A hobby brand wants its own position servo of the smallest common size, to move the rudder, elevator or ailerons of indoor and small park-flying models. Its buyers count every gram, replace servos after crashes and pay little, so this is a cheap product. The brand wants the drive to show through a clear blue body.

The servo drops through an existing opening in the model, hangs by two screws, and takes existing horns and receivers. It works in dry or damp air and may lie in a car at 60 °C. It need not be sealed. A user may turn the horn past its travel by hand, which must not damage the position sensing.

A contract maker of small moulded mechanisms will build 200,000 a year, with bench assembly. Its clear plastics do not fill reliably in walls much under 1 mm. Ordinary moulded sizes stray by 0.1 mm, and closer ones need special tooling.

| Need | Target or limit |
|---|---|
| Stall torque at 6 V | 54 mN·m: 0.55 kg on a 10 mm arm |
| Lasting torque | 18 mN·m |
| Speed at 6 V, unloaded | 750°/s |
| Travel | ±45° for 1 to 2 ms pulses, ±90° for 0.5 to 2.5 ms |
| Mass without lead and plug | 3.7 g |
| Opening for the body, lead folded down | 20.1 × 8.5 mm |
| Depth below the mounting face | 15 mm at most |
| Height above it | 12.5 mm at most |
| Length over the mounting ends | 31 mm at most |
| Mounting holes | 1.9 mm, 24 mm apart |
| Horn fitting | 3.9 mm spline, 20 teeth, 1.6 mm self-tapping screw |
| Pushrod load at the spline's tip | 5.4 N sideways |
| Thumb pressing a horn on | 30 N downward |
| Supply and signal | 4.8 to 6 V, 50 Hz pulses, three-way JR-pattern plug |
| Lead outside the body | 100 mm at least |

**Design reasoning**

**What has to fit through the opening**

The opening decides nearly everything. At 20.1 × 8.5 mm it leaves a body of 19.8 × 8.2 mm, and 54 mN·m has to come out of that. The pushrod load is the same case seen from outside: 54 N·mm on a 10 mm arm is 5.4 N. The 30 N thumb push needs a path of its own, because it must not go through the position sensor.

I start with the motor. A brushed coreless can of 6 × 10 mm with a 20 ohm winding draws 0.3 A at 6 V and stalls at 0.5 mN·m. Laid across the body, its 10 mm would not pass the 8.5 mm opening. Laid lengthwise, it would need a crown gear at the first mesh, whose backlash changes with every bit of its own end play. So the motor stands upright at one end, pinion up, and every gear is a plain spur gear.

Five greased meshes at 91% each pass on 62% of the power. With a ratio of 180:1 the stall torque is 0.5 × 180 × 0.62 = 56 mN·m. At 750°/s the output turns at 125 rpm and the motor at 22,500 rpm, three quarters of its free 30,000. That leaves a quarter of the motor's stall torque for friction.

**Five meshes on three axles**

If each gear had its own axle in a row, the centre distances alone would add up to 2.925 + 3.825 + 3 × 4.2 = 19.35 mm. With the output wheel's radius and the end walls, that is too long for the opening. So I fold the train. The first gear has a 0.6 mm pin. The second and fourth share a 1 mm pin, 4.2 mm from the output. The third idles on the sensor's shaft, under the output gear.

From motor to output the tooth counts are 9:30, 10:41, 11:31, 13:29 and 11:23. From the second mesh on, teeth and faces grow with the load, from module 0.15 and 0.6 mm to module 0.25 and 2.95 mm. The last wheel has a working radius of 4.2 × 23/34 = 2.84 mm, so its teeth carry 54 / 2.84 = 19 N at stall. The meshes before it carry 9.8, 4.5 and 1.8 N.

I considered metal gears. The plastic ones weigh about 0.36 g together; in steel, even at half the volume, they would weigh 1 g, which is too much in a 3.7 g servo. Acetal suits the pinion and the gears with the highest loads, since damp air hardly changes it. The second gear is nylon, so that acetal runs on nylon in two of the meshes. With one pair of teeth carrying everything and all play taken up, I estimate 60 MPa at the worst acetal root against a yield of 65, and 42 MPa in the nylon against 45 when damp. These are thin margins and must be tested. At 60 °C acetal yields below 60 MPa, so the controller must limit the stall current in a hot servo.

In this maker's tools the longer acetal pinions need about 0.6 mm of plastic between bore and tooth root. That sets 13 and 11 teeth on the third and fourth gears, and keeps the sensor's shaft at 1 mm.

The main pin is held at both ends, over a span of 7.6 mm. The last mesh pushes with 19 / cos 25° = 21 N at 1.7 mm below the upper seat. That bends the pin by about 28 N·mm, or 290 MPa, so it is hardened steel. The upper seat needs a housing above the roof, which is why a lobe runs out from the output tower.

**The output and its thrust**

The output gear is one moulding: wheel, stop lug, journal and spline. Its journal runs in the tower top with 0.03 mm of play, in a bush about 1.2 mm long. The next support is the sensor shaft's own bearing, about 8.4 mm below. So the 5.4 N at the spline's tip becomes about 7 N at this bush, and the last mesh can add some 13 N: together 20 N, or about 4 MPa. The lower end sits on the potentiometer's hardened shaft, keyed by a flat with two light crush ribs, so the sensor reads the output without backlash. That shaft stands free above its bearing, and how far it bends under the last mesh has to be measured.

The thumb's 30 N goes from the output gear into the third gear's hub, about 2.6 mm² or 12 MPa, and then onto a crescent seat on the gear deck, about 3.9 mm² or 8 MPa. The sensor's shaft ends 0.4 mm short of its socket's floor, so only the friction of the key ribs can reach it, and they should slide at less than 10 N.

The lug meets ribs under the tower top at ±100°. The controller asks for ±90° at most, and the potentiometer's track covers 210°. The lug overlaps each rib by only 0.55 × 0.6 mm. A full stall there would press with 54 / 2.53 = 21 N, about 65 MPa. These stops are for a hand or a fault, not for regular driving. But 65 MPa is acetal's yield, and a hand can push harder, so lug and ribs must become taller; the height limit leaves 1.2 mm.

**A case in three layers**

A two-piece case would still need a separate gear plate, and that plate would have to be located in it. I make the plate the deck of a middle case instead. Gears go in from above; motor, potentiometer and board go in from below; a cover closes each side. Two 1 × 16 mm screws run from the base into the top cover.

The three case parts are clear blue polycarbonate, injection moulded, with 0.6° of draft and no slides. The general wall is 1.05 mm so that it fills. Beside the wheels that would be too thick for the width, so I hollow it locally: to 0.87 mm beside the output wheel, and to 0.62 mm beside the third wheel. Outside the screws only about 0.4 mm is left. These spots are narrow and fed from thicker wall, but filling them is a risk for the first mouldings. The maker must confirm them before the moulds are cut; any that will not fill must become open slots, as the case need not be sealed.

The six gears are moulded too. At 1.2 million a year cutting makes no sense, and a cutter could not run out in the 0.35 mm between neighbouring wheels. The compound gears and the output gear have three pin gates each, sunk in dimples so that no stub rubs. Ordinary mould accuracy would spoil the meshes, so bores, seats and teeth come from wire-cut inserts that hold 0.01 mm. One insert forms all the deck's axle seats and another all the cover's, which keeps their centres within 0.02 mm. This is the costliest demand on the tooling.

**Board and lead**

The board, 10.6 × 5.9 mm, lies under the potentiometer and beside the motor. It carries a small controller, a 1.8 A bridge for the motor's 0.3 A, and a 50 mA regulator for some 4 mA of logic. These chips are not in the model yet and must still be placed. All hand soldering is on its open underside. After half a second of stall the controller halves the current. The supply may be 6 V at most, so a freshly charged five-cell pack needs a regulator.

The lead leaves the back wall over a rounded sill. Its 0.8 mm cores pass through a 0.6 mm gap under the board, which grips them. From there a groove 0.9 mm deep takes the folded lead down to the base, so it clears the opening.

**Putting it together**

The pinion is pressed on the motor; motor and potentiometer are glued in from below; both pins are pressed into the deck. Then come the second, first, third, fourth and output gears, grease and the top cover. The case is turned over, and the board is dropped in and soldered. Bottom cover, screws and label finish it. The screws allow opening, but the label across the seams must come off first.

**Check against the brief**

- Stall torque: 56 mN·m by calculation; gear strength and friction to be tested.
- Lasting 18 mN·m: about 0.11 A, or 0.3 W in a warm winding; to be tested.
- Speed: to be tested, since it depends on friction.
- Travel: the gearing and stops allow ±90°; pulse response to be tested. Without a trimmer, neutral may be about 3° off, plus the potentiometer's own error.
- Mass: missed. Case 1.85, motor 1.2, gears 0.36, potentiometer 0.29, board 0.2, and pins, screws and label 0.26 make about 4.2 g. Part of the excess comes from walls that this maker can fill, but a dearer moulder's 0.8 mm would take 0.25 mm off at most 1000 mm² of free wall, or 0.3 g, and still leave 3.9 g. So the brand must accept 4.2 g before I order the case moulds.
- Opening: met, at 19.8 × 8.3 mm with the label, lead in its groove; the 0.3 and 0.2 mm left cover a stray of 0.1.
- Depth, height and length: met, at 13.5, 11.3 and 28 mm of 15, 12.5 and 31.
- Holes and horn fitting: met, at 1.9 mm on 24 mm, and a 3.9 mm, 20-tooth spline with a 1.3 mm hole for the screw.
- Pushrod load: low pressure in the bush; the sensor shaft's bending to be tested.
- Thumb load: 12 MPa or less on the seats along its path; the deck's bending to be tested.
- Supply and signal: plug met, with three sockets at 2.54 mm; the chips' voltage range to be checked on their data sheets, the control program to be tested.
- Lead: met, some 130 mm outside the body for the 100 asked.
- Hand turning: the stops act at ±100°, 5° before the track ends, but are too weak until lug and ribs are taller; their strength then to be tested.
- 60 °C and damp: to be tested, above all the pinion's 0.65 mm grip on the motor shaft.
- Cost: not costed; to be done before any mould is ordered.

A hard crash can still strip teeth, because a clutch has no room here. Buyers replace servos after crashes, but whether the brand agrees to this is still open and I must ask.

design.py (build123d, millimetres) builds the pieces and their assembly, and ends with product, the parts list, where each made piece names the folder of its shop programs. Its other words: bodies: what moves as one, the first standing still; joins: how the copies of a body hold; joints: a tree, each at 0 in the pose drawn; stops: copies that meet at the end of a range; couples: gears, screws, belts and cables; cables: drawn only; order: each copy with the way it comes from, and how far; show: about six seconds of the product at work; yearly: how many are made in a year; spec: the ratings, loads, sizes and flows of such a product; drives: what moves each axis; tools: tool points with their payload.

FILE: design.py
"""Sub-micro servo, 3.7 g class: three-piece clear case, five spur stages, coreless motor, potentiometer and board."""
import math
from collections import namedtuple

from build123d import *


# Case
LENGTH, WIDTH, HEIGHT = 19.8, 8.2, 22
LOWER_SEAM, UPPER_SEAM, ROOF = 5.1, 13.5, 18.4
WALL = 1.05
TOWER_TOP, LOBE_WALL = 1, 0.85  # thinner than the other walls, to leave room for the last mesh
SEAM_STEP = 0.1  # the bottom cover stands back at both ends
CORNER, INNER_CORNER, EDGE = 0.5, 0.25, 0.15
DRAFT = 0.6
BEVEL_RUN, BEVEL_DROP = 2.9, 2
OUTPUT_X, TOWER_D = (WIDTH - LENGTH) / 2, 8.06
COLLAR_D, COLLAR_H = 4.8, 0.3
LOBE_REACH, LOBE_R, LOBE_ROOT_R, LOBE_TOP = 4.5, 2.55, 3.9, 20.9
BOSS_D, PIN_BOSS_H, ROOF_BOSS_X = 1.9, 0.75, 2.5
DIMPLE_X, DIMPLE_D, DIMPLE_DEPTH = 4.9, 1.6, 0.1
TAB_SPAN, TAB_HOLE_D, TAB_HOLE_PITCH = 28, 1.9, 24
UPPER_PEG_D, UPPER_PEG_L, UPPER_POST_D = 0.9, 0.5, 1.3  # short, so that the plastic round their sockets fills
LOWER_PEG_D, LOWER_PEG_L, LOWER_PEG_INSET = 1.2, 1.7, 1.4
LABEL_W, LABEL_H, LABEL_T, LABEL_R, LABEL_Z = 16, 10.8, 0.1, 0.7, 9
DECK = 12.3  # top of the gear deck
CEILING, LOBE_CEILING, TOWER_CEILING = DECK - WALL, LOBE_TOP - LOBE_WALL, HEIGHT - TOWER_TOP

# Fits. Bores, seats, journal and teeth come from wire-cut inserts and hold 0.01, always toward more play.
# One insert forms all four axle seats of the deck, and one all three of the cover: their centres hold 0.02.
# The thrust faces are tuned on the first shots and hold 0.03. All other moulded sizes may stray by 0.1.
FIT, JOURNAL_FIT = 0.02, 0.03  # play of gears and shafts, and of the output in its bush
SEAT_FIT = 0.01  # play of what stands in a seat, before its crush ribs
LOOSE_FIT = 0.1  # play of the pegs, and the glue line round the motor
END_PLAY = 0.2  # over each stack of gears; four sizes at most set it, so it lies between 0.08 and 0.32
ROOM = 0.15  # between what must not meet when the case is screwed shut
CRUSH, RIB_D, RIBS = 0.04, 0.2, 6  # crush ribs of the press fits, 0.08 tight across
LEAD_IN, WIDE_LEAD_IN = 0.1, 0.3

# Case screws: thread-forming, 1 x 16, pan head with a cross recess
SCREW_D, SCREW_L, SCREW_PITCH, SCREW_THREAD_L, SCREW_SHANK_D = 1, 16, 0.25, 3, 0.85
SCREW_HEAD_D, SCREW_HEAD_H = 1.7, 0.65
SCREW_X, SCREW_SEAT, SCREW_NOTCH_W = 2.4, 0.7, 2
SCREW_Y = WIDTH / 2 - SCREW_D
SCREW_CLEAR_D, SCREW_PILOT_D = 1.05, 0.85
COLUMN_D, COLUMN_REACH = 4.4, 0.85  # each screw runs in a bulge of the wall, which reaches this far past its axis
SCREW_PLACES = [(SCREW_X, -SCREW_Y), (SCREW_X, SCREW_Y)]
COLUMN_PLACES = [(SCREW_X, side * (SCREW_Y - COLUMN_REACH + COLUMN_D / 2)) for side in (-1, 1)]

# Gear train from motor to output, 180:1. The shift is the pinion's
# At the stall torque of 54 N mm the last four meshes carry 19, 9.8, 4.5 and 1.8 N. With that on one pair of teeth and all play taken up,
# acetal roots bear 60 MPa at most (yield 65) and the second gear's nylon ones 42 (yield 45 when damp); at the rated torque, a third.
# Contact ratios are 1.35 to 1.4, and 1.2 to 1.3 with the play.
Mesh = namedtuple("Mesh", "module pinion wheel shift face centres")
AXLE_PITCH = 4.2  # output to main pin: nearer than the lobe's boss, so that the wheels fit inside the walls
MESHES = [
    Mesh(0.15, 9, 30, 0.1, 0.7, 2.925),
    Mesh(0.15, 10, 41, 0.1, 0.6, 3.825),
    Mesh(0.2, 11, 31, 0.3, 1.05, AXLE_PITCH),
    Mesh(0.2, 13, 29, 0.2, 1.7, AXLE_PITCH),
    Mesh(0.25, 11, 23, 0.1, 2.95, AXLE_PITCH),
]
PRESSURE_ANGLE, BACKLASH, ROOT_GAP = 25, 0.03, 0.04
WHEEL_GAP, THRUST_RING_H = END_PLAY + ROOM, 0.05  # a wheel that floats up still clears the next
GATES, GATE_DIMPLE_D, GATE_DIMPLE_DEPTH = 3, 0.75, 0.2  # the gate stubs lie sunk in a ring of dimples
FIRST_GATE_R, MAIN_GATE_R, THIRD_GATE_R = 1.25, 1.6, 2.2
RATIOS = [mesh.wheel / mesh.pinion for mesh in MESHES]
STACK = [DECK + ROOM + sum(mesh.face + WHEEL_GAP for mesh in MESHES[1:k]) for k in range(1, len(MESHES))]
LEVELS = [STACK[1], *STACK]  # underside of each wheel; the first gear stands pinion down, its wheel level with the third
FIRST_GEAR_TOP = LEVELS[0] + MESHES[0].face
MAIN_PIN_X = OUTPUT_X + AXLE_PITCH
FIRST_PIN_X = MAIN_PIN_X + MESHES[1].centres
MOTOR_X = FIRST_PIN_X + MESHES[0].centres
MAIN_PIN_D, MAIN_PIN_L, MAIN_PIN_Z, MAIN_PIN_ROOM = 1, 10, 10.9, 0.3
FIRST_PIN_D, FIRST_PIN_L, FIRST_PIN_Z = 0.6, 7, 11.5
THRUST_SEAT_D, THRUST_FOOT_D = 3.4, 5  # under the third gear

# Output: 3.9 mm 20-tooth spline for sub-micro servo horns, cored for a 1.6 mm horn screw
SPLINE_D, SPLINE_TOP, SPLINE_CHAMFER = 3.9, 24.8, 0.3
SPLINE_TEETH, SPLINE_ROOT_D, SPLINE_LAND = 20, 3.6, 0.14
HORN_HOLE_D, HORN_HOLE_DEPTH, HUB_D, HORN_ARM = 1.3, 3.6, 4.3, 10
KEY_CRUSH, KEY_RIB_PITCH, SOCKET_ROOM, TIP_BEVEL = 0.02, 0.5, 0.4, 0.4
TRAVEL, OVERTRAVEL = 90, 10  # the controller's range to each side, and from there to the stop
LUG_ANGLE, LUG_R = 2 * 360 / MESHES[4].wheel, 2.8  # two teeth wide
STOP_ANGLE, STOP_R = 22, 2.25
OUTPUT_ROOM_D = 6.3  # 0.1 clear of the wheel; the core pin that forms the bush forms this too

# Motor
MOTOR_D, MOTOR_L, MOTOR_EDGE = 6, 10, 0.4
MOTOR_SHAFT_D, MOTOR_SHAFT_L, MOTOR_SHAFT_INSIDE, MOTOR_NOSE_D, MOTOR_NOSE_H = 0.8, 1.7, 8, 2.4, 0.6
MOTOR_CAP_D, MOTOR_CAP_SINK, MOTOR_LEAD_Y, MOTOR_POCKET_L = 5, 0.5, 1.25, 3
PINION_TOP, PINION_FACE, PINION_HUB_D, PINION_HUB_H = FIRST_GEAR_TOP + END_PLAY, 1.1, 2, 1.1
PINION_PRESS = 0.01  # its bore is this tight between the crush ribs, and ends short of the teeth

# Potentiometer
POT_W, POT_Z, POT_CHAMFER, POT_CAP_H = 5.8, 7, 0.8, 0.9
POT_H = CEILING - POT_Z
POT_BUSH_D, POT_NECK_D, POT_KEY_H = 2.2, 1.55, 2
POT_SHAFT_D, POT_SHAFT_FLAT, POT_SHAFT_FOOT, POT_SHAFT_TOP, POT_FLAT_L = 1, 0.25, 1, 20, 2
TERMINAL_PITCH, TERMINAL_W, TERMINAL_T, TERMINAL_TOP = 1.4, 0.9, 0.15, 2.7
TERMINAL_X, TERMINAL_PIN_W, TERMINAL_PIN_L, TERMINAL_HOLE_D = -7.2, 0.4, 1.2, 0.7

# Board, wires and lead. The board lies in the mouth of the middle case, flush with its rim
BOARD_L, BOARD_W, BOARD_T, BOARD_X, BOARD_Z = 10.6, 5.9, 0.8, -3.45, LOWER_SEAM
BOARD_TOP = BOARD_Z + BOARD_T
BOARD_PLAY = 0.2  # between board and bottom cover, so that the thickest board lets the seam shut
BOARD_RIB_X, BOARD_RIB_W, BOARD_REST = OUTPUT_X + POT_W / 2 + LOOSE_FIT, 1.2, 0.7
WIRE_D, CORE_D, CORE_PITCH, LEAD_SQUEEZE = 0.3, 0.8, 0.9, 0.2
LEAD_X, LEAD_Z, NOTCH_W = -5.2, BOARD_Z - CORE_D / 2, 2.8  # the lead leaves the back wall at the tower end
LEAD_GROOVE, SILL_Z, SILL_R = 0.9, BOARD_Z - CORE_D + LEAD_SQUEEZE, 0.3  # folded into its groove it passes the body's cut-out
LEAD_PADS = [(LEAD_X + k * CORE_PITCH, 1.3) for k in (-1, 0, 1)]  # under the board: ground, supply, pulse
POT_PADS = [(TERMINAL_X, k * TERMINAL_PITCH) for k in (1, 0, -1)]  # ground, wiper, reference
MOTOR_PADS = [(0.85, k * MOTOR_LEAD_Y) for k in (-1, 1)]
HANK_X, HANK_Y, HANK_R, HANK_QUARTERS, HANK_RISE = 8, 16, 6.5, 9, 1

# Plug: JR servo pattern, three sockets at 2.54 mm for 0.64 mm square pins
PLUG_L, PLUG_W, PLUG_T, PLUG_KEY, PLUG_PITCH, PLUG_NOSE, PLUG_WINDOW = 14, 7.9, 2.6, 0.7, 2.54, 0.8, 2.8
CONTACT_W, CONTACT_L, CONTACT_BORE = 1.5, 11, 0.7
PLUG_X, PLUG_Y, PLUG_BEND = 11.5, 5, 5

SLOPE = math.tan(math.radians(DRAFT))
ON = (Align.CENTER, Align.CENTER, Align.MIN)
UNDER = (Align.CENTER, Align.CENTER, Align.MAX)
FROM_LEFT = (Align.MIN, Align.CENTER)


def polar(radius, degrees):
    return radius * math.cos(math.radians(degrees)), radius * math.sin(math.radians(degrees))


def corners(inset):
    return GridLocations(LENGTH - 2 * inset, WIDTH - 2 * inset, 2, 2)


def standing(d, height, mode=Mode.ADD):
    """A drafted round that rises from the current locations, d across at its top."""
    Cone(d / 2 + SLOPE * height, d / 2, height, align=ON, mode=mode)


def hanging(d, height, mode=Mode.ADD):
    """A drafted round that hangs from the current locations, d across at its lower end."""
    Cone(d / 2, d / 2 + SLOPE * height, height, align=UNDER, mode=mode)


def mouth(d, size=LEAD_IN):
    """A lead-in chamfer at the current locations, for a hole of diameter d that opens up or down."""
    Cone(d / 2 + size, d / 2 - size, 2 * size, align=ON, mode=Mode.SUBTRACT)
    Cone(d / 2 - size, d / 2 + size, 2 * size, align=UNDER, mode=Mode.SUBTRACT)


def sector(inner, outer, start, end):
    """A part of a ring about the origin, between two angles."""
    with BuildSketch() as ring:
        with BuildLine():
            ThreePointArc(*(polar(outer, a) for a in (start, (start + end) / 2, end)))
            Line(polar(outer, end), polar(inner, end))
            ThreePointArc(*(polar(inner, a) for a in (end, (start + end) / 2, start)))
            Line(polar(inner, start), polar(outer, start))
        make_face()
    return ring.sketch


def ribbed_bore(d, play=SEAT_FIT):
    """A press fit for a shaft of diameter d: crush ribs take up the scatter without stretching the hub."""
    with BuildSketch() as bore:
        Circle((d + play) / 2)
        with PolarLocations((d + RIB_D) / 2 - CRUSH, RIBS):
            Circle(RIB_D / 2, mode=Mode.SUBTRACT)
    return bore.sketch


def lobe_outline(inset):
    """The lobe over the main pin, about the output axis: a round end with flanks that run into the tower."""
    angle = math.degrees(math.acos((LOBE_ROOT_R - LOBE_R) / LOBE_REACH))
    root_x, root_y = polar(LOBE_ROOT_R - inset, angle)
    end_x, end_y = polar(LOBE_R - inset, angle)
    end_x += LOBE_REACH
    with BuildSketch() as lobe:
        with BuildLine():
            Polyline((end_x, end_y), (root_x, root_y), (root_x, -root_y), (end_x, -end_y))
            ThreePointArc((end_x, -end_y), (LOBE_REACH + LOBE_R - inset, 0), (end_x, end_y))
        make_face()
    return lobe.sketch


def bevel_outline(inset):
    """What the bevel takes off the motor end of the top cover, in side view."""
    x, z = LENGTH / 2, ROOF - UPPER_SEAM - inset * math.hypot(1, BEVEL_DROP / BEVEL_RUN)
    with BuildSketch(Plane.XZ) as bevel:
        Polygon((x - 2 * BEVEL_RUN, z + BEVEL_DROP), (x, z - BEVEL_DROP), (x, z + BEVEL_DROP), align=None)
    return bevel.sketch


def root_radius(module, teeth, shift):
    return module * (teeth / 2 - 1 + shift) - ROOT_GAP


def tip_radius(module, teeth, shift):
    return module * (teeth / 2 + 1 + shift)


def wheel_shift(mesh):
    """The wheel's shift makes up the centre distance."""
    return mesh.centres / mesh.module - (mesh.pinion + mesh.wheel) / 2 - mesh.shift


def wheel_room(mesh):
    """The diameter that the case leaves free round a wheel."""
    return 2 * (tip_radius(mesh.module, mesh.wheel, wheel_shift(mesh)) + ROOM)


def gear_outline(module, teeth, shift, turn):
    """Involute teeth with round roots; the middle of one tooth lies at the angle turn."""
    pressure = math.radians(PRESSURE_ANGLE)
    base = module * teeth / 2 * math.cos(pressure)
    root, tip = root_radius(module, teeth, shift), tip_radius(module, teeth, shift)
    foot = max(base, root + 0.35 * module)
    flank = (foot, foot + 0.45 * (tip - foot), tip)
    step = 360 / teeth

    def half_tooth(radius):
        roll = math.acos(base / radius)
        at_pitch = (math.pi / 2 + 2 * shift * math.tan(pressure) - BACKLASH / module / 2) / teeth
        return math.degrees(at_pitch + math.tan(pressure) - pressure - math.tan(roll) + roll)

    rising = [polar(r, -half_tooth(r)) for r in flank]
    falling = [polar(r, half_tooth(r)) for r in reversed(flank)]
    with BuildLine() as tooth:
        ThreePointArc(*rising)
        Line(rising[-1], falling[0])
        ThreePointArc(*falling)
        ThreePointArc(falling[-1], polar(root, step / 2), polar(foot, step - half_tooth(foot)))
    with BuildSketch() as gear:
        make_face([edge.rotate(Axis.Z, turn + k * step) for k in range(teeth) for edge in tooth.edges()])
    return gear.sketch


def pinion_outline(mesh, toward):
    """The pinion of a mesh, with a tooth toward its wheel."""
    return gear_outline(mesh.module, mesh.pinion, mesh.shift, toward)


def wheel_outline(mesh, toward):
    """The wheel of a mesh, with a gap toward its pinion."""
    return gear_outline(mesh.module, mesh.wheel, wheel_shift(mesh), toward + 180 / mesh.wheel)


def gate_dimples(radius):
    """A ring of dimples in the face at z = 0, each deeper than the stub of its gate."""
    with PolarLocations(radius, GATES):
        Cone(GATE_DIMPLE_D / 2, (GATE_DIMPLE_D - GATE_DIMPLE_DEPTH) / 2, GATE_DIMPLE_DEPTH, align=ON, mode=Mode.SUBTRACT)


def make_top_cover():
    """Origin in the middle of its rim."""
    roof, tower, lobe = ROOF - UPPER_SEAM, HEIGHT - UPPER_SEAM, LOBE_TOP - UPPER_SEAM
    ceiling, tower_ceiling, lobe_ceiling = roof - WALL, TOWER_CEILING - UPPER_SEAM, LOBE_CEILING - UPPER_SEAM
    boss_end, wheel_top = FIRST_GEAR_TOP + WHEEL_GAP - UPPER_SEAM, LEVELS[4] + MESHES[4].face - UPPER_SEAM
    tower_step = wheel_top - TIP_BEVEL + WIDE_LEAD_IN
    with BuildPart() as cover:
        with BuildSketch():
            RectangleRounded(LENGTH, WIDTH, CORNER)
        extrude(amount=roof, taper=DRAFT)
        extrude(bevel_outline(0), amount=WIDTH, both=True, mode=Mode.SUBTRACT)
        # Mounting tabs
        with BuildSketch():
            SlotOverall(TAB_SPAN, WIDTH)
        extrude(amount=WALL, taper=DRAFT)
        with Locations((0, 0, WALL)), GridLocations(TAB_HOLE_PITCH, 0, 2, 1):
            hanging(TAB_HOLE_D, WALL, Mode.SUBTRACT)
        # Tower with its collar, and the lobe
        with BuildPart():
            with Locations((OUTPUT_X, 0, roof)):
                Cone(TOWER_D / 2, TOWER_D / 2 - SLOPE * (tower - roof), tower - roof, align=ON)
            fillet(edges().group_by(Axis.Z)[-1], EDGE)
        with BuildPart():
            extrude(Pos(OUTPUT_X, 0, roof) * lobe_outline(0), amount=lobe - roof, taper=DRAFT)
            fillet(edges().group_by(Axis.Z)[-1], EDGE)
        with BuildPart():
            with Locations((OUTPUT_X, 0, tower)):
                standing(COLLAR_D, COLLAR_H)
            fillet(edges().group_by(Axis.Z)[-1], EDGE)
        # Bosses over the two pins, and the dimple in the roof
        for x, z in ((OUTPUT_X + LOBE_REACH, lobe), (ROOF_BOSS_X, roof)):
            with BuildPart():
                with Locations((x, 0, z)):
                    standing(BOSS_D, PIN_BOSS_H)
                fillet(edges().group_by(Axis.Z)[-1], 2 * EDGE)
        with Locations((DIMPLE_X, 0, roof)):
            Cone(DIMPLE_D / 2 - DIMPLE_DEPTH, DIMPLE_D / 2, DIMPLE_DEPTH, align=UNDER, mode=Mode.SUBTRACT)
        # Gear room
        with BuildPart(mode=Mode.SUBTRACT):
            with BuildSketch():
                RectangleRounded(LENGTH - 2 * WALL, WIDTH - 2 * WALL, INNER_CORNER)
            extrude(amount=ceiling, taper=DRAFT)
            extrude(bevel_outline(WALL), amount=WIDTH, both=True, mode=Mode.SUBTRACT)
            with BuildPart():
                with Locations((OUTPUT_X, 0)):
                    standing(2 * (LUG_R + ROOM), tower_ceiling)
                fillet(edges().group_by(Axis.Z)[-1], EDGE)
            extrude(Pos(OUTPUT_X, 0, ceiling) * lobe_outline(LOBE_WALL), amount=lobe_ceiling - ceiling, taper=DRAFT)
            # Hollows in the walls round the wheels
            with Locations((OUTPUT_X, 0)):
                standing(wheel_room(MESHES[2]), LEVELS[3] - UPPER_SEAM)
                standing(OUTPUT_ROOM_D, tower_step)
            with Locations((OUTPUT_X, 0, tower_step)):
                Cone(OUTPUT_ROOM_D / 2, OUTPUT_ROOM_D / 2 - TIP_BEVEL, TIP_BEVEL, align=ON)
            with Locations((MAIN_PIN_X, 0)):
                standing(wheel_room(MESHES[3]), ceiling)
            # Corner posts and screw columns
            with Locations((0, 0, roof)), corners(WALL):
                hanging(UPPER_POST_D, roof, Mode.SUBTRACT)
            with Locations((0, 0, roof)), Locations(*COLUMN_PLACES):
                hanging(COLUMN_D, roof - boss_end, Mode.SUBTRACT)
            # Rib that keeps the first gear down; its end is bevelled, to pass the pin
            with BuildPart(mode=Mode.SUBTRACT):
                with BuildSketch(Plane.XY.offset(ceiling)):
                    with Locations((FIRST_PIN_X + FIRST_PIN_D / 2 + WIDE_LEAD_IN + FIT, 0)):
                        Rectangle(WALL, BOSS_D, align=FROM_LEFT)
                extrude(amount=FIRST_GEAR_TOP + END_PLAY - UPPER_SEAM - ceiling, taper=DRAFT)
                chamfer(edges().group_by(Axis.Z)[0].sort_by(Axis.X)[0], WIDE_LEAD_IN)
            # End stops for the lug of the output gear
            stop_face = 180 - TRAVEL - OVERTRAVEL - LUG_ANGLE / 2
            for start in (stop_face - STOP_ANGLE, -stop_face):
                stop = Pos(OUTPUT_X, 0, tower_ceiling) * sector(STOP_R, TOWER_D / 2, start, start + STOP_ANGLE)
                extrude(stop, amount=tower_ceiling - wheel_top - WHEEL_GAP, dir=(0, 0, -1), mode=Mode.SUBTRACT)
        # Output bush
        with Locations((OUTPUT_X, 0, tower_ceiling)):
            Cylinder((SPLINE_D + JOURNAL_FIT) / 2, TOWER_TOP + COLLAR_H, align=ON, mode=Mode.SUBTRACT)
            mouth(SPLINE_D + JOURNAL_FIT)
        # Pin seats, deeper than the longest pins. The spline finds its bush first, then the first pin its wide mouth
        with Locations((MAIN_PIN_X, 0, lobe_ceiling)):
            Cylinder((MAIN_PIN_D + SEAT_FIT) / 2, MAIN_PIN_Z + MAIN_PIN_L + MAIN_PIN_ROOM - LOBE_CEILING, align=ON, mode=Mode.SUBTRACT)
            mouth(MAIN_PIN_D + SEAT_FIT, ROOM)
        with Locations((FIRST_PIN_X, 0, ceiling)):
            Cylinder((FIRST_PIN_D + SEAT_FIT) / 2, FIRST_PIN_Z + FIRST_PIN_L + ROOM - ROOF + WALL, align=ON, mode=Mode.SUBTRACT)
            mouth(FIRST_PIN_D + SEAT_FIT, WIDE_LEAD_IN)
        # Pilot holes of the case screws
        with Locations(*SCREW_PLACES):
            Cylinder(SCREW_CLEAR_D / 2, boss_end + SCREW_PITCH, align=ON, mode=Mode.SUBTRACT)
            Cylinder(SCREW_PILOT_D / 2, ceiling, align=ON, mode=Mode.SUBTRACT)
        # Locating pegs
        with corners(WALL):
            Cylinder(UPPER_PEG_D / 2, UPPER_PEG_L, align=UNDER)
        chamfer(cover.edges().group_by(Axis.Z)[0], LEAD_IN)
    return cover.part


def make_middle_case():
    """Origin in the middle of its lower rim."""
    height, deck, ceiling = UPPER_SEAM - LOWER_SEAM, DECK - LOWER_SEAM, CEILING - LOWER_SEAM
    rim = WALL + SLOPE * height
    thrust_seat = LEVELS[2] - DECK
    with BuildPart() as case:
        with BuildSketch():
            RectangleRounded(LENGTH, WIDTH, CORNER)
        extrude(amount=height, taper=DRAFT)
        # Room under the deck
        with BuildPart(mode=Mode.SUBTRACT):
            with BuildSketch():
                RectangleRounded(LENGTH - 2 * WALL, WIDTH - 2 * WALL, INNER_CORNER)
            extrude(amount=ceiling, taper=DRAFT)
            # Lead-in for the board
            with BuildSketch():
                RectangleRounded(LENGTH - 2 * (WALL - ROOM), WIDTH - 2 * (WALL - ROOM), INNER_CORNER + ROOM)
            extrude(amount=2 * ROOM, taper=40)
            with Locations((0, 0, ceiling)):
                with Locations(*COLUMN_PLACES):
                    hanging(COLUMN_D, ceiling, Mode.SUBTRACT)
                with corners(WALL):
                    hanging(BOSS_D, POT_CAP_H - ROOM, Mode.SUBTRACT)
                with Locations((MAIN_PIN_X, 0)):
                    hanging(BOSS_D, CEILING - MAIN_PIN_Z + WALL, Mode.SUBTRACT)
            # Motor pocket, and the rib that keys the potentiometer and runs down both walls as the board's seat
            with BuildSketch(Plane.XY.offset(ceiling)):
                with Locations((MOTOR_X - MOTOR_D / 2 - WALL - LOOSE_FIT, 0)):
                    Rectangle(WIDTH, WIDTH, align=FROM_LEFT)
            extrude(amount=-MOTOR_POCKET_L, taper=DRAFT, mode=Mode.SUBTRACT)
            with BuildSketch(Plane.XY.offset(ceiling)):
                with Locations((BOARD_RIB_X, 0)):
                    Rectangle(BOARD_RIB_W, WIDTH, align=FROM_LEFT)
            extrude(amount=-POT_KEY_H, taper=DRAFT, mode=Mode.SUBTRACT)
            with BuildSketch(Plane.XY.offset(ceiling)):
                with Locations((BOARD_RIB_X, 0)):
                    Rectangle(BOARD_RIB_W, WIDTH, align=FROM_LEFT)
                Rectangle(LENGTH, BOARD_W - 2 * (BOARD_REST + ROOM), mode=Mode.SUBTRACT)
            extrude(amount=BOARD_TOP - CEILING, taper=DRAFT, mode=Mode.SUBTRACT)
        # Well over the deck, hollowed round the second and third wheel, with the sockets of the top cover's pegs
        with BuildPart(mode=Mode.SUBTRACT):
            with BuildSketch(Plane.XY.offset(height)):
                RectangleRounded(LENGTH - 2 * rim, WIDTH - 2 * rim, INNER_CORNER)
            extrude(amount=deck - height, taper=DRAFT)
            with Locations((0, 0, deck)), corners(WALL):
                standing(BOSS_D, height - deck, Mode.SUBTRACT)
            with Locations((MAIN_PIN_X, 0, height)):
                hanging(wheel_room(MESHES[1]), height - deck)
            with Locations((OUTPUT_X, 0, height)):
                hanging(wheel_room(MESHES[2]), UPPER_SEAM - LEVELS[2] + ROOM)
        with Locations((0, 0, height)), corners(WALL):
            Cylinder((UPPER_PEG_D + LOOSE_FIT) / 2, UPPER_PEG_L + ROOM, align=UNDER, mode=Mode.SUBTRACT)
        # Sockets of the bottom cover's pegs
        with corners(LOWER_PEG_INSET):
            Cylinder((LOWER_PEG_D + LOOSE_FIT) / 2, LOWER_PEG_L + ROOM, align=ON, mode=Mode.SUBTRACT)
        # Round pad under the second gear, and the ribbed seats that hold both pins upright
        with Locations((MAIN_PIN_X, 0, deck)):
            standing(BOSS_D, LEVELS[1] - DECK)
        for x, d, foot, top in ((MAIN_PIN_X, MAIN_PIN_D, MAIN_PIN_Z, LEVELS[1]), (FIRST_PIN_X, FIRST_PIN_D, FIRST_PIN_Z, DECK)):
            extrude(Pos(x, 0, foot - LOWER_SEAM) * ribbed_bore(d), amount=top - foot, mode=Mode.SUBTRACT)
            with Locations((x, 0, top - LOWER_SEAM)):
                mouth(d + SEAT_FIT)
        # Thrust seat, open toward the second wheel: a push on the output comes down on it through the third gear's hub
        with BuildPart():
            with Locations((OUTPUT_X, 0, deck)):
                Cone(THRUST_FOOT_D / 2, THRUST_SEAT_D / 2, thrust_seat, align=ON)
            with Locations((OUTPUT_X, 0, deck + thrust_seat)):
                hanging(POT_BUSH_D + FIT, thrust_seat, Mode.SUBTRACT)
            with Locations((MAIN_PIN_X, 0, deck + thrust_seat)):
                hanging(wheel_room(MESHES[1]), thrust_seat, Mode.SUBTRACT)
        # Ribbed seats that centre the potentiometer's bush and the motor's nose; the can lies free in its glue
        for x, d in ((OUTPUT_X, POT_BUSH_D), (MOTOR_X, MOTOR_NOSE_D)):
            extrude(Pos(x, 0, ceiling) * ribbed_bore(d), amount=WALL, mode=Mode.SUBTRACT)
            with Locations((x, 0, ceiling)):
                mouth(d + SEAT_FIT)
        with Locations((MOTOR_X, 0)):
            standing(MOTOR_D + 2 * LOOSE_FIT, ceiling, Mode.SUBTRACT)
        # Ways of the case screws
        with Locations(*SCREW_PLACES):
            standing(SCREW_CLEAR_D, deck, Mode.SUBTRACT)
        with Locations((0, 0, height)), Locations(*SCREW_PLACES):
            hanging(SCREW_CLEAR_D, height - deck, Mode.SUBTRACT)
    return case.part


def make_bottom_cover():
    """Origin in the middle of its underside."""
    sill_y = WIDTH / 2 - LEAD_GROOVE
    with BuildPart() as cover:
        with BuildSketch(Plane.XY.offset(LOWER_SEAM)):
            RectangleRounded(LENGTH - 2 * SEAM_STEP, WIDTH, CORNER)
        extrude(amount=-LOWER_SEAM, taper=DRAFT)
        fillet(cover.edges().group_by(Axis.Z)[0], EDGE)
        with BuildPart(mode=Mode.SUBTRACT):
            with BuildSketch(Plane.XY.offset(LOWER_SEAM)):
                RectangleRounded(LENGTH - 2 * (WALL + SEAM_STEP), WIDTH - 2 * WALL, INNER_CORNER)
            extrude(amount=WALL - LOWER_SEAM, taper=DRAFT)
            fillet(edges().group_by(Axis.Z)[0], EDGE)
            # The rim stands back round the board
            with BuildSketch(Plane.XY.offset(LOWER_SEAM)):
                with Locations((BOARD_X, 0)):
                    RectangleRounded(BOARD_L + 2 * BOARD_PLAY, BOARD_W + 2 * BOARD_PLAY, CORNER)
            extrude(amount=-BOARD_PLAY, taper=DRAFT)
            # Corner posts and screw columns
            with corners(LOWER_PEG_INSET):
                standing(LOWER_PEG_D + 2 * FIT, LOWER_SEAM, Mode.SUBTRACT)
            with Locations(*COLUMN_PLACES):
                standing(COLUMN_D, LOWER_SEAM, Mode.SUBTRACT)
            # The back wall steps in behind the lead's groove; this step and a ledge opposite shut the board in under its ribs
            with BuildSketch():
                with Locations((BOARD_RIB_X + BOARD_RIB_W, sill_y - WALL - LOOSE_FIT)):
                    Rectangle(LENGTH, WIDTH, align=(Align.MAX, Align.MIN))
                with Locations((BOARD_RIB_X, -BOARD_W / 2)):
                    Rectangle(BOARD_RIB_W, 2 * BOARD_REST, align=FROM_LEFT)
            extrude(amount=BOARD_Z - BOARD_PLAY, taper=DRAFT, mode=Mode.SUBTRACT)
        # Room round the motor's tail, with a lead-in
        with Locations((MOTOR_X, 0, LOWER_SEAM)):
            hanging(MOTOR_D + 2 * LOOSE_FIT, LOWER_SEAM - WALL - EDGE, Mode.SUBTRACT)
            mouth(MOTOR_D + 3 * LOOSE_FIT)
        # Screw holes, and open notches for the heads
        with Locations((0, 0, LOWER_SEAM)), Locations(*SCREW_PLACES):
            hanging(SCREW_CLEAR_D, LOWER_SEAM - SCREW_SEAT, Mode.SUBTRACT)
        with BuildSketch():
            with Locations((SCREW_X, 0)), GridLocations(0, 2 * SCREW_Y + SCREW_NOTCH_W, 1, 2):
                SlotCenterToCenter(SCREW_NOTCH_W, SCREW_NOTCH_W, rotation=90)
        extrude(amount=SCREW_SEAT, taper=DRAFT, mode=Mode.SUBTRACT)
        # Rounded sill that squeezes the lead's insulation by a quarter, and the groove from there down to the base
        with BuildSketch(Plane.XY.offset(SILL_Z)):
            with Locations((LEAD_X, sill_y)):
                Rectangle(NOTCH_W, 3 * WALL)
        extrude(amount=LOWER_SEAM - SILL_Z, taper=-DRAFT, mode=Mode.SUBTRACT)
        with BuildSketch(Plane.XY.offset(SILL_Z)):
            with Locations((LEAD_X, WIDTH / 2)):
                Rectangle(NOTCH_W, 2 * LEAD_GROOVE)
        extrude(amount=-SILL_Z, taper=-DRAFT, mode=Mode.SUBTRACT)
        fillet(cover.edges().filter_by(Axis.X).sort_by_distance((LEAD_X, sill_y, SILL_Z))[0], SILL_R)
        # Locating pegs
        with Locations((0, 0, LOWER_SEAM)), corners(LOWER_PEG_INSET):
            Cylinder(LOWER_PEG_D / 2, LOWER_PEG_L, align=ON)
        chamfer(cover.edges().group_by(Axis.Z)[-1], WIDE_LEAD_IN)
    return cover.part


def make_motor_pinion():
    """Solid teeth on a hub that is pressed onto the end of the shaft. Origin in the middle of the toothed end, which stands up."""
    height, floor = PINION_FACE + PINION_HUB_H, PINION_TOP - CEILING - MOTOR_SHAFT_L
    with BuildPart() as pinion:
        extrude(pinion_outline(MESHES[0], 180), amount=PINION_FACE)
        with Locations((0, 0, height)):
            hanging(PINION_HUB_D, PINION_HUB_H)
        extrude(Pos(0, 0, floor) * ribbed_bore(MOTOR_SHAFT_D, -PINION_PRESS), amount=height - floor, mode=Mode.SUBTRACT)
        with Locations((0, 0, height)):
            mouth(MOTOR_SHAFT_D - PINION_PRESS)
    return pinion.part


def compound_gear(stage, axle_d, driven_from, drives_to, height, gate_radius):
    """The wheel of one mesh and the pinion of the next, which ends in a thrust ring. Origin in the middle of the wheel's flat face."""
    driven, driving = MESHES[stage], MESHES[stage + 1]
    with BuildPart() as gear:
        extrude(wheel_outline(driven, driven_from), amount=driven.face)
        extrude(pinion_outline(driving, drives_to), amount=height - THRUST_RING_H)
        Cylinder(root_radius(driving.module, driving.pinion, driving.shift) - SEAT_FIT, height, align=ON)
        Cylinder((axle_d + FIT) / 2, height, align=ON, mode=Mode.SUBTRACT)
        mouth(axle_d + FIT)
        gate_dimples(gate_radius)
    return gear.part


def make_first_gear():
    return compound_gear(0, FIRST_PIN_D, 0, 180, FIRST_GEAR_TOP - DECK, FIRST_GATE_R)


def make_second_gear():
    return compound_gear(1, MAIN_PIN_D, 0, 180, LEVELS[3] - LEVELS[1], MAIN_GATE_R)


def make_third_gear():
    return compound_gear(2, POT_SHAFT_D, 0, 0, LEVELS[4] - LEVELS[2], THIRD_GATE_R)


def make_fourth_gear():
    return compound_gear(3, MAIN_PIN_D, 180, 180, LOBE_CEILING - END_PLAY - LEVELS[3], MAIN_GATE_R)


def make_output_gear():
    """Wheel, stop lug, journal and spline in one. Origin under the wheel."""
    face, tip = MESHES[4].face, wheel_room(MESHES[4]) / 2 - ROOM
    shoulder, journal, top = (z - LEVELS[4] for z in (TOWER_CEILING - END_PLAY, HEIGHT + COLLAR_H, SPLINE_TOP))
    socket_depth, flat = POT_SHAFT_TOP + SOCKET_ROOM - LEVELS[4], POT_SHAFT_D / 2 - POT_SHAFT_FLAT
    land, step = math.degrees(SPLINE_LAND / SPLINE_D), 360 / SPLINE_TEETH
    root, crest = SPLINE_ROOT_D / 2, (SPLINE_D - FIT) / 2
    tooth = [(root, land - step / 2), (crest, -land), (crest, land), (root, step / 2 - land)]
    with BuildPart() as gear:
        extrude(wheel_outline(MESHES[4], 0), amount=face)
        with Locations((0, 0, face)):
            # The tips are bevelled on top: they lead the cover on and clear the step in its tower
            Cone(tip - TIP_BEVEL + face, tip - TIP_BEVEL, face, align=UNDER, mode=Mode.INTERSECT)
            standing(HUB_D, shoulder - face)
        # Stop lug, standing on teeth that never come into mesh
        extrude(sector(SPLINE_D / 2, LUG_R, 180 - LUG_ANGLE / 2, 180 + LUG_ANGLE / 2), amount=shoulder - THRUST_RING_H, dir=(0, 0, 1))
        # Journal and spline
        Cylinder(SPLINE_D / 2, journal, align=ON)
        with BuildPart():
            with BuildSketch(Plane.XY.offset(journal)):
                Polygon(*(polar(r, k * step + a) for k in range(SPLINE_TEETH) for r, a in tooth), align=None)
            extrude(amount=top - journal)
            with Locations((0, 0, top)):
                Cone(SPLINE_D / 2 - SPLINE_CHAMFER + top, SPLINE_D / 2 - SPLINE_CHAMFER, top, align=UNDER, mode=Mode.INTERSECT)
        with Locations((0, 0, top)):
            hanging(HORN_HOLE_D, HORN_HOLE_DEPTH, Mode.SUBTRACT)
            mouth(HORN_HOLE_D)
        # Socket for the potentiometer's shaft, which reaches neither its floor nor its step and so takes no thrust.
        # Two light crush ribs on the flat leave no backlash and slide along the shaft under 10 N
        Cylinder((POT_SHAFT_D + SEAT_FIT) / 2, socket_depth - POT_FLAT_L, align=ON, mode=Mode.SUBTRACT)
        with BuildSketch():
            Circle((POT_SHAFT_D + SEAT_FIT) / 2)
            with Locations((flat + SEAT_FIT, 0)):
                Rectangle(POT_SHAFT_D, 2 * POT_SHAFT_D, align=FROM_LEFT, mode=Mode.SUBTRACT)
            with Locations((flat + RIB_D / 2 - KEY_CRUSH, 0)), GridLocations(0, KEY_RIB_PITCH, 1, 2):
                Circle(RIB_D / 2, mode=Mode.SUBTRACT)
        extrude(amount=socket_depth, mode=Mode.SUBTRACT)
        mouth(POT_SHAFT_D + SEAT_FIT)
        gate_dimples(MAIN_GATE_R)
    return gear.part


def make_label():
    """Self-adhesive film, flat. Origin in the middle of its glued face."""
    with BuildPart() as label:
        with BuildSketch():
            RectangleRounded(LABEL_W, LABEL_H, LABEL_R)
        extrude(amount=LABEL_T)
    return label.part


def make_control_board():
    """The bare board, notched round the columns and pegs, with holes for the potentiometer. Origin in the middle of its underside."""
    with BuildPart() as board:
        with BuildSketch():
            Rectangle(BOARD_L, BOARD_W)
            with Locations((-BOARD_X, 0)):
                with Locations(*COLUMN_PLACES):
                    Circle(COLUMN_D / 2 + ROOM, mode=Mode.SUBTRACT)
                with corners(LOWER_PEG_INSET):
                    Circle(LOWER_PEG_D / 2 + 2 * LOOSE_FIT, mode=Mode.SUBTRACT)
        extrude(amount=BOARD_T)
        with Locations((-BOARD_X, 0)), Locations(*POT_PADS):
            Hole(TERMINAL_HOLE_D / 2)
    return board.part


def make_motor_can():
    """Origin in the middle of its front face."""
    with BuildPart() as can:
        Cylinder(MOTOR_D / 2, MOTOR_L, align=UNDER)
        fillet(can.edges().group_by(Axis.Z)[-1], MOTOR_EDGE)
        Cylinder(MOTOR_NOSE_D / 2, MOTOR_NOSE_H, align=ON)
        chamfer(can.edges().group_by(Axis.Z)[-1], LEAD_IN)
        # Sunk end cap, with two channels that lead the wires out sideways
        with BuildSketch(Plane.XY.offset(-MOTOR_L)):
            Circle(MOTOR_CAP_D / 2)
            with GridLocations(0, 2 * MOTOR_LEAD_Y, 1, 2):
                Rectangle(MOTOR_D, 2 * WIRE_D, align=(Align.MAX, Align.CENTER))
        extrude(amount=MOTOR_CAP_SINK, mode=Mode.SUBTRACT)
        with Locations((0, 0, MOTOR_NOSE_H)):
            Cylinder((MOTOR_SHAFT_D + FIT) / 2, MOTOR_NOSE_H + MOTOR_SHAFT_INSIDE + FIT, align=UNDER, mode=Mode.SUBTRACT)
    return can.part


def make_motor_shaft():
    """Origin as for the can."""
    with BuildPart() as shaft:
        with Locations((0, 0, MOTOR_SHAFT_L)):
            Cylinder(MOTOR_SHAFT_D / 2, MOTOR_SHAFT_L + MOTOR_SHAFT_INSIDE, align=UNDER)
        chamfer(shaft.edges().group_by(Axis.Z)[-1], LEAD_IN)
    return shaft.part


def make_potentiometer_body():
    """Origin in the middle of its underside. The neck on its bush steadies the shaft up to just under the third gear."""
    pin_x, stand_off = TERMINAL_X - OUTPUT_X, POT_Z - BOARD_TOP
    with BuildPart() as body:
        Box(POT_W, POT_W, POT_H - POT_CAP_H, align=ON)
        chamfer(body.edges().filter_by(Axis.Z), POT_CHAMFER)
        Cylinder(POT_W / 2 - LOOSE_FIT, POT_H, align=ON)
        Cylinder(POT_BUSH_D / 2, DECK - POT_Z, align=ON)
        chamfer(body.edges().group_by(Axis.Z)[-1], LEAD_IN)
        Cylinder(POT_NECK_D / 2, LEVELS[2] - ROOM - POT_Z, align=ON)
        with Locations((0, 0, POT_SHAFT_FOOT - FIT)):
            Cylinder((POT_SHAFT_D + FIT) / 2, LEVELS[2] - POT_Z, align=ON, mode=Mode.SUBTRACT)
        # Three terminals run down grooves in the end face, turn under the body and end as pins, on whose shoulders the board rests
        with Locations((-POT_W / 2, 0)), GridLocations(0, TERMINAL_PITCH, 1, 3):
            Box(TERMINAL_T, TERMINAL_W, TERMINAL_TOP, align=ON, mode=Mode.SUBTRACT)
            with Locations((TERMINAL_T / 2, 0)):
                Box(pin_x + POT_W / 2, TERMINAL_W, TERMINAL_T, align=(*FROM_LEFT, Align.MAX))
        with Locations((pin_x, 0)), GridLocations(0, TERMINAL_PITCH, 1, 3):
            Box(TERMINAL_T, TERMINAL_W, stand_off, align=UNDER)
            Box(TERMINAL_T, TERMINAL_PIN_W, stand_off + TERMINAL_PIN_L, align=UNDER)
        chamfer(body.edges().filter_by(Axis.X).group_by(Axis.Z)[0], TERMINAL_T)
    return body.part


def make_potentiometer_shaft():
    """Origin as for the body."""
    top = POT_SHAFT_TOP - POT_Z
    with BuildPart() as shaft:
        with Locations((0, 0, top)):
            Cylinder(POT_SHAFT_D / 2, top - POT_SHAFT_FOOT, align=UNDER)
        chamfer(shaft.edges().group_by(Axis.Z)[-1], LEAD_IN)
        with Locations((POT_SHAFT_D / 2, 0, top)):
            Box(2 * POT_SHAFT_FLAT, POT_SHAFT_D, POT_FLAT_L, align=UNDER, mode=Mode.SUBTRACT)
    return shaft.part


def gear_pin(d, length):
    with BuildPart() as pin:
        Cylinder(d / 2, length, align=ON)
        chamfer(pin.edges().filter_by(GeomType.CIRCLE), d / 10)
    return pin.part


def make_main_pin():
    return gear_pin(MAIN_PIN_D, MAIN_PIN_L)


def make_first_pin():
    return gear_pin(FIRST_PIN_D, FIRST_PIN_L)


def make_case_screw():
    """Origin under the head; the shank points to -z."""
    with BuildPart() as screw:
        Cylinder(SCREW_HEAD_D / 2, SCREW_HEAD_H, align=ON)
        fillet(screw.edges().group_by(Axis.Z)[-1], SCREW_HEAD_H / 2)
        with BuildSketch(Plane.XY.offset(SCREW_HEAD_H)):
            Rectangle(SCREW_D, SCREW_D / 4)
            Rectangle(SCREW_D / 4, SCREW_D)
        extrude(amount=-0.7 * SCREW_HEAD_H, mode=Mode.SUBTRACT)
        Cylinder(SCREW_SHANK_D / 2, SCREW_L, align=UNDER)
        with Locations((0, 0, -SCREW_L)):
            Cylinder(SCREW_D / 2, SCREW_THREAD_L, align=ON)
        chamfer(screw.edges().group_by(Axis.Z)[0], SCREW_PITCH)
    return screw.part


def make_plug_housing():
    """Origin under its wire end; it plugs in toward +x. Two bevelled edges key it."""
    with BuildPart() as plug:
        Box(PLUG_L, PLUG_W, PLUG_T, align=(*FROM_LEFT, Align.MIN))
        chamfer(plug.edges().filter_by(Axis.X).group_by(Axis.Z)[0], PLUG_KEY)
        for x, depth, taper in ((0, PLUG_L - PLUG_NOSE, 0), (PLUG_L, -PLUG_NOSE, 20)):
            with BuildSketch(Plane.YZ.offset(x)):
                with Locations((0, PLUG_T / 2)), GridLocations(PLUG_PITCH, 0, 3, 1):
                    Rectangle(CONTACT_W, CONTACT_W)
            extrude(amount=depth, taper=taper, mode=Mode.SUBTRACT)
        # Latch windows
        with Locations((PLUG_L / 2, 0, PLUG_T)), GridLocations(0, PLUG_PITCH, 1, 3):
            Box(PLUG_WINDOW, CONTACT_W, PLUG_T / 2, align=UNDER, mode=Mode.SUBTRACT)
    return plug.part


def make_plug_contact():
    """Origin in the middle of its crimped end."""
    with BuildPart() as contact:
        with BuildSketch(Plane.YZ):
            Rectangle(CONTACT_W, CONTACT_W)
        extrude(amount=CONTACT_L)
        with BuildSketch(Plane.YZ.offset(CONTACT_L)):
            Rectangle(CONTACT_BORE, CONTACT_BORE)
        extrude(amount=-CONTACT_L / 2, mode=Mode.SUBTRACT)
    return contact.part

PLUG_PLACE = Location(Plane((PLUG_X, PLUG_Y, PLUG_W / 2), x_dir=(-1, 0, 0), z_dir=(0, 1, 0)))
SOCKET_PLACES = [PLUG_PLACE * Location((PLUG_L - PLUG_NOSE - CONTACT_L, -k * PLUG_PITCH, PLUG_T / 2)) for k in (-1, 0, 1)]

if __name__ == "__main__":
    screw, contact = make_case_screw(), make_plug_contact()
    assembly = Compound(children=[
        Location((0, 0, LOWER_SEAM)) * make_middle_case(),  # Middle case-1
        Location((0, 0, UPPER_SEAM)) * make_top_cover(),  # Top cover-1
        Location((0, 0, 0)) * make_bottom_cover(),  # Bottom cover-1
        Location((MOTOR_X, 0, CEILING)) * make_motor_can(),  # Motor can-1
        Location((MOTOR_X, 0, CEILING)) * make_motor_shaft(),  # Motor shaft-1
        Location((MOTOR_X, 0, PINION_TOP), (180, 0, 0)) * make_motor_pinion(),  # Motor pinion-1
        Location((FIRST_PIN_X, 0, FIRST_PIN_Z)) * make_first_pin(),  # First pin-1
        Location((MAIN_PIN_X, 0, MAIN_PIN_Z)) * make_main_pin(),  # Main pin-1
        Location((FIRST_PIN_X, 0, FIRST_GEAR_TOP), (180, 0, 0)) * make_first_gear(),  # First gear-1
        Location((MAIN_PIN_X, 0, LEVELS[1])) * make_second_gear(),  # Second gear-1
        Location((OUTPUT_X, 0, LEVELS[2])) * make_third_gear(),  # Third gear-1
        Location((MAIN_PIN_X, 0, LEVELS[3])) * make_fourth_gear(),  # Fourth gear-1
        Location((OUTPUT_X, 0, LEVELS[4])) * make_output_gear(),  # Output gear-1
        Location((OUTPUT_X, 0, POT_Z)) * make_potentiometer_body(),  # Potentiometer body-1
        Location((OUTPUT_X, 0, POT_Z)) * make_potentiometer_shaft(),  # Potentiometer shaft-1
        Location((BOARD_X, 0, BOARD_Z)) * make_control_board(),  # Control board-1
        *[Location((x, y, SCREW_SEAT), (180, 0, 0)) * screw for x, y in SCREW_PLACES],  # Case screw
        Location((0, -WIDTH / 2, LABEL_Z), (90, 0, 0)) * make_label(),  # Label-1
        PLUG_PLACE * make_plug_housing(),  # Plug housing-1
        *[place * contact for place in SOCKET_PLACES],  # Plug contact
    ])

UP, DOWN = [0, 0, 1], [0, 0, -1]
MOTOR = "coreless DC motor 6 x 10, nose 2.4, shaft 0.8, 6 V, 20 ohm, 30000 rpm, 0.5 mN m at stall"
POT = "servo potentiometer 5.8 mm square, 5 kohm linear, 210 deg, hardened D shaft 1.0 with 0.1 end play, board pins"
BLUE = "clear blue plastic"
PLUG = "servo lead plug, JR pattern, 3 sockets at 2.54, 3 A"
CONTACTS = [f"Plug contact-{k}" for k in (1, 2, 3)]


def lead_core(k, colour):
    """A core of the flat lead, k from -1 to 1: from its pad through the notch and round the hank into the plug."""
    x, radius = LEAD_X + k * CORE_PITCH, HANK_R - k * CORE_PITCH
    way = [([x, LEAD_PADS[k + 1][1], LEAD_Z], [0, 1, 0]), ([x, WIDTH / 2, LEAD_Z], [0, 1, 0])]
    for quarter in (-0.7, *range(HANK_QUARTERS + 1)):
        dx, dy = polar(radius, 90 - 90 * quarter)
        z = CORE_D / 2 + HANK_RISE * max(quarter, 0) / 4
        way.append(([HANK_X + dx, HANK_Y + dy, z], [*polar(1, -90 * quarter), 0]))
    crimp = SOCKET_PLACES[k + 1].position
    way.append(([HANK_X + HANK_R - k * CORE_PITCH / 2, crimp.Y + PLUG_BEND, (z + crimp.Z) / 2], [0, -1, (crimp.Z - z) / (2 * PLUG_BEND)]))
    way += [([PLUG_X, crimp.Y, crimp.Z], [-1, 0, 0]), (list(crimp), [-1, 0, 0])]
    return {"d": CORE_D, "finish": f"{colour} plastic", "through": [["case", *point] for point in way]}


def motor_wire(k, colour):
    """From the end cap along its channel, and up beside the can onto its pad."""
    x, y = MOTOR_PADS[k]
    low, bend = CEILING - MOTOR_L + MOTOR_CAP_SINK - WIRE_D / 2 - LOOSE_FIT, 4 * WIRE_D
    way = [([MOTOR_X, y, low + LOOSE_FIT], [-1, 0, 0]), ([x + bend, y, low], [-1, 0, 0]), ([x, y, low + bend], UP), ([x, y, BOARD_Z], UP)]
    return {"d": WIRE_D, "finish": f"{colour} plastic", "through": [["case", *point] for point in way]}


product = {
    "name": "Sub-micro RC servo, 3.7 g",
    "yearly": 200000,
    "pieces": {
        "Top cover": {"folder": "top_cover", "material": "PC", "finish": BLUE},
        "Middle case": {"folder": "middle_case", "material": "PC", "finish": BLUE},
        "Bottom cover": {"folder": "bottom_cover", "material": "PC", "finish": BLUE},
        # Acetal runs on nylon in the second and third mesh; the nylon gear is sized for its damp state. The pressed-on pinion and the three
        # gears that carry the torque are acetal, which neither swells nor softens in damp air. All run greased
        "Motor pinion": {"folder": "motor_pinion", "material": "acetal (POM)", "finish": "white plastic"},
        "First gear": {"folder": "first_gear", "material": "acetal (POM)", "finish": "white plastic"},
        "Second gear": {"folder": "second_gear", "material": "PA6", "finish": "white plastic"},
        "Third gear": {"folder": "third_gear", "material": "acetal (POM)", "finish": "white plastic"},
        "Fourth gear": {"folder": "fourth_gear", "material": "acetal (POM)", "finish": "white plastic"},
        "Output gear": {"folder": "output_gear", "material": "acetal (POM)", "finish": "white plastic"},
        "Control board": {"folder": "control_board", "material": "FR4", "finish": "green plastic"},
        "Label": {"folder": "label", "material": "PET", "finish": "white plastic"},
        "Motor can": {"bought": MOTOR, "material": "steel, nickel plated", "finish": "nickel", "grams": 1.16},
        "Motor shaft": {"bought": MOTOR, "material": "stainless steel", "finish": "steel", "grams": 0.04},
        "Potentiometer body": {"bought": POT, "material": "PBT", "finish": "black plastic", "grams": 0.22},
        "Potentiometer shaft": {"bought": POT, "material": "hardened steel", "finish": "steel", "grams": 0.07},
        "Plug housing": {"bought": PLUG, "material": "PBT", "finish": "black plastic", "grams": 0.22},
        "Plug contact": {"bought": PLUG, "material": "gold-plated brass", "finish": "gold", "grams": 0.04},
        "Main pin": {"bought": "dowel pin ISO 8734 1 x 10, hardened and ground", "material": "hardened steel", "finish": "steel", "grams": 0.06},
        "First pin": {"bought": "gear pin 0.6 x 7, hardened and ground, length within 0.1", "material": "hardened steel", "finish": "steel", "grams": 0.016},
        "Case screw": {"bought": "thread-forming screw for plastics 1 x 16, pan head, cross recess", "material": "steel, nickel plated", "finish": "nickel", "grams": 0.08,
                       "threads": [{"male": True, "d": SCREW_D, "pitch": -SCREW_PITCH, "from": [0, 0, SCREW_THREAD_L - SCREW_L], "to": [0, 0, -SCREW_L]}]},
    },
    "bodies": {
        "case": ["Middle case-1"],
        "output": ["Output gear-1", "Potentiometer shaft-1"],
        "fourth gear": ["Fourth gear-1"],
        "third gear": ["Third gear-1"],
        "second gear": ["Second gear-1"],
        "first gear": ["First gear-1"],
        "rotor": ["Motor shaft-1", "Motor pinion-1"],
    },
    "joins": [
        ["Motor pinion-1", "Motor shaft-1", "press"],  # on crush ribs
        ["Main pin-1", "Middle case-1", "press"],  # on crush ribs; the press stops at the pin's height
        ["First pin-1", "Middle case-1", "press"],  # likewise
        ["Motor can-1", "Middle case-1", "glue"],
        ["Potentiometer body-1", "Middle case-1", "glue"],
        ["Control board-1", "Potentiometer body-1", "solder"],
        ["Output gear-1", "Potentiometer shaft-1", "press"],  # lightly, on the ribs of its flat; the third gear and the top cover shut it in
        ["Label-1", "Middle case-1", "glue"],  # self-adhesive; it sticks to both covers as well
    ],
    "joints": [
        {"name": "output", "type": "hinge", "on": "case", "moves": "output", "at": [OUTPUT_X, 0, HEIGHT], "axis": UP, "range": [-TRAVEL, TRAVEL]},
        {"name": "fourth gear", "type": "hinge", "on": "case", "moves": "fourth gear", "at": [MAIN_PIN_X, 0, LEVELS[4]], "axis": UP},
        # The third gear idles on the potentiometer's shaft, which turns with the output about the same axis
        {"name": "third gear", "type": "hinge", "on": "case", "moves": "third gear", "at": [OUTPUT_X, 0, LEVELS[3]], "axis": UP},
        {"name": "second gear", "type": "hinge", "on": "case", "moves": "second gear", "at": [MAIN_PIN_X, 0, LEVELS[2]], "axis": UP},
        {"name": "first gear", "type": "hinge", "on": "case", "moves": "first gear", "at": [FIRST_PIN_X, 0, LEVELS[0]], "axis": UP},
        {"name": "rotor", "type": "hinge", "on": "case", "moves": "rotor", "at": [MOTOR_X, 0, CEILING], "axis": UP},
    ],
    "stops": [{"joint": "output", "at": end, "between": ["Output gear-1", "Top cover-1"]} for end in (-TRAVEL - OVERTRAVEL, TRAVEL + OVERTRAVEL)],
    "couples": [
        {"follows": "fourth gear", "drive": "output", "ratio": -RATIOS[4], "between": ["Fourth gear-1", "Output gear-1"]},
        {"follows": "third gear", "drive": "fourth gear", "ratio": -RATIOS[3], "between": ["Third gear-1", "Fourth gear-1"]},
        {"follows": "second gear", "drive": "third gear", "ratio": -RATIOS[2], "between": ["Second gear-1", "Third gear-1"]},
        {"follows": "first gear", "drive": "second gear", "ratio": -RATIOS[1], "between": ["First gear-1", "Second gear-1"]},
        {"follows": "rotor", "drive": "first gear", "ratio": -RATIOS[0], "between": ["Motor pinion-1", "First gear-1"]},
    ],
    # Peak is the stall torque at 6 V (0.5 mN m x 180 x 0.91 for each greased mesh gives 56). For long it gives a third of that, at 0.11 A and 0.3 W.
    "drives": [{"joint": "output", "by": ["Motor can-1", "Motor shaft-1"], "rated": 0.018, "peak": 0.054, "speed": 750, "brake": False}],
    "tools": [{"on": "Output gear-1", "at": [OUTPUT_X, -HORN_ARM, SPLINE_TOP], "payload_kg": 0.55}],
    # Supply: 4.8 to 6 V from the receiver through the plug and the lead (3 x 0.05 mm2, 1 A): 4 mA idle, 0.3 A at stall.
    # There is no fuse: the receiver's regulator limits the current, and the bridge shuts off on a short or when hot.
    # Logic: 3.45 V from the regulator U3 (50 mA), 4 mA for the controller U1, the bridge's inputs and the potentiometer.
    # Motor: two wires to M1 on the board, driven at 125 kHz by the H-bridge U2 (1.8 A); after half a second of stall U1 halves the current.
    # Potentiometer: its three pins stand in the board at RV1, and U1 reads its wiper.
    # Command: the orange core at 50 Hz, 1 to 2 ms for 45 degrees to each side and 0.5 to 2.5 ms for the whole travel.
    # There is no brake and no stop button; without pulses the bridge is off.
    "cables": [
        *(lead_core(k, colour) for k, colour in ((-1, "brown"), (0, "red"), (1, "orange"))),
        motor_wire(0, "blue"),
        motor_wire(1, "red"),
    ],
    "order": [
        {"put": ["Middle case-1"]},
        {"group": "motor", "steps": [{"put": ["Motor can-1", "Motor shaft-1"]}, {"put": ["Motor pinion-1"], "from": UP, "travel": 3}]},
        {"put": ["@motor"], "from": DOWN, "travel": 12},
        {"put": ["Potentiometer body-1", "Potentiometer shaft-1"], "from": DOWN, "travel": 18},
        {"put": ["Main pin-1", "First pin-1"], "from": UP, "travel": 10},
        {"put": ["Second gear-1"], "from": UP, "travel": 10},
        {"put": ["First gear-1"], "from": UP, "travel": 10},
        {"put": ["Third gear-1"], "from": UP, "travel": 10},
        {"put": ["Fourth gear-1"], "from": UP, "travel": 10},
        {"put": ["Output gear-1"], "from": UP, "travel": 10},
        {"put": ["Top cover-1"], "from": UP, "travel": 15},
        # With the case turned over, the board drops into its seat; pins, motor wires and lead are then soldered on its open face
        {"put": ["Control board-1"], "from": DOWN, "travel": 6},
        {"put": ["Plug housing-1", *CONTACTS], "from": [0, 1, 0], "travel": 5},
        {"put": ["Bottom cover-1"], "from": DOWN, "travel": 8},
        {"put": ["Case screw-1", "Case screw-2"], "from": DOWN, "travel": 18},
        {"put": ["Label-1"], "from": [0, -1, 0], "travel": 5},
    ],
    "show": [{"move": {"output": 85}, "seconds": 1.3}, {"move": {"output": -85}, "seconds": 2.2}, {"move": {"output": 45}, "seconds": 1.5}, {"move": {"output": 0}, "seconds": 1}],
    "spec": {
        "grams": 4,
        "size": [None, None, SPLINE_TOP],
        "volts": 6,
        "loads": [
            {"joint": "output", "newton_metres": 0.054},
            {"on": "Output gear-1", "newtons": 5.4, "way": [0, 1, 0], "at": [OUTPUT_X, 0, SPLINE_TOP]},  # the pushrod at stall
            {"on": "Output gear-1", "newtons": 30, "way": DOWN, "at": [OUTPUT_X, 0, SPLINE_TOP]},  # a thumb pressing the horn on
        ],
    },
}
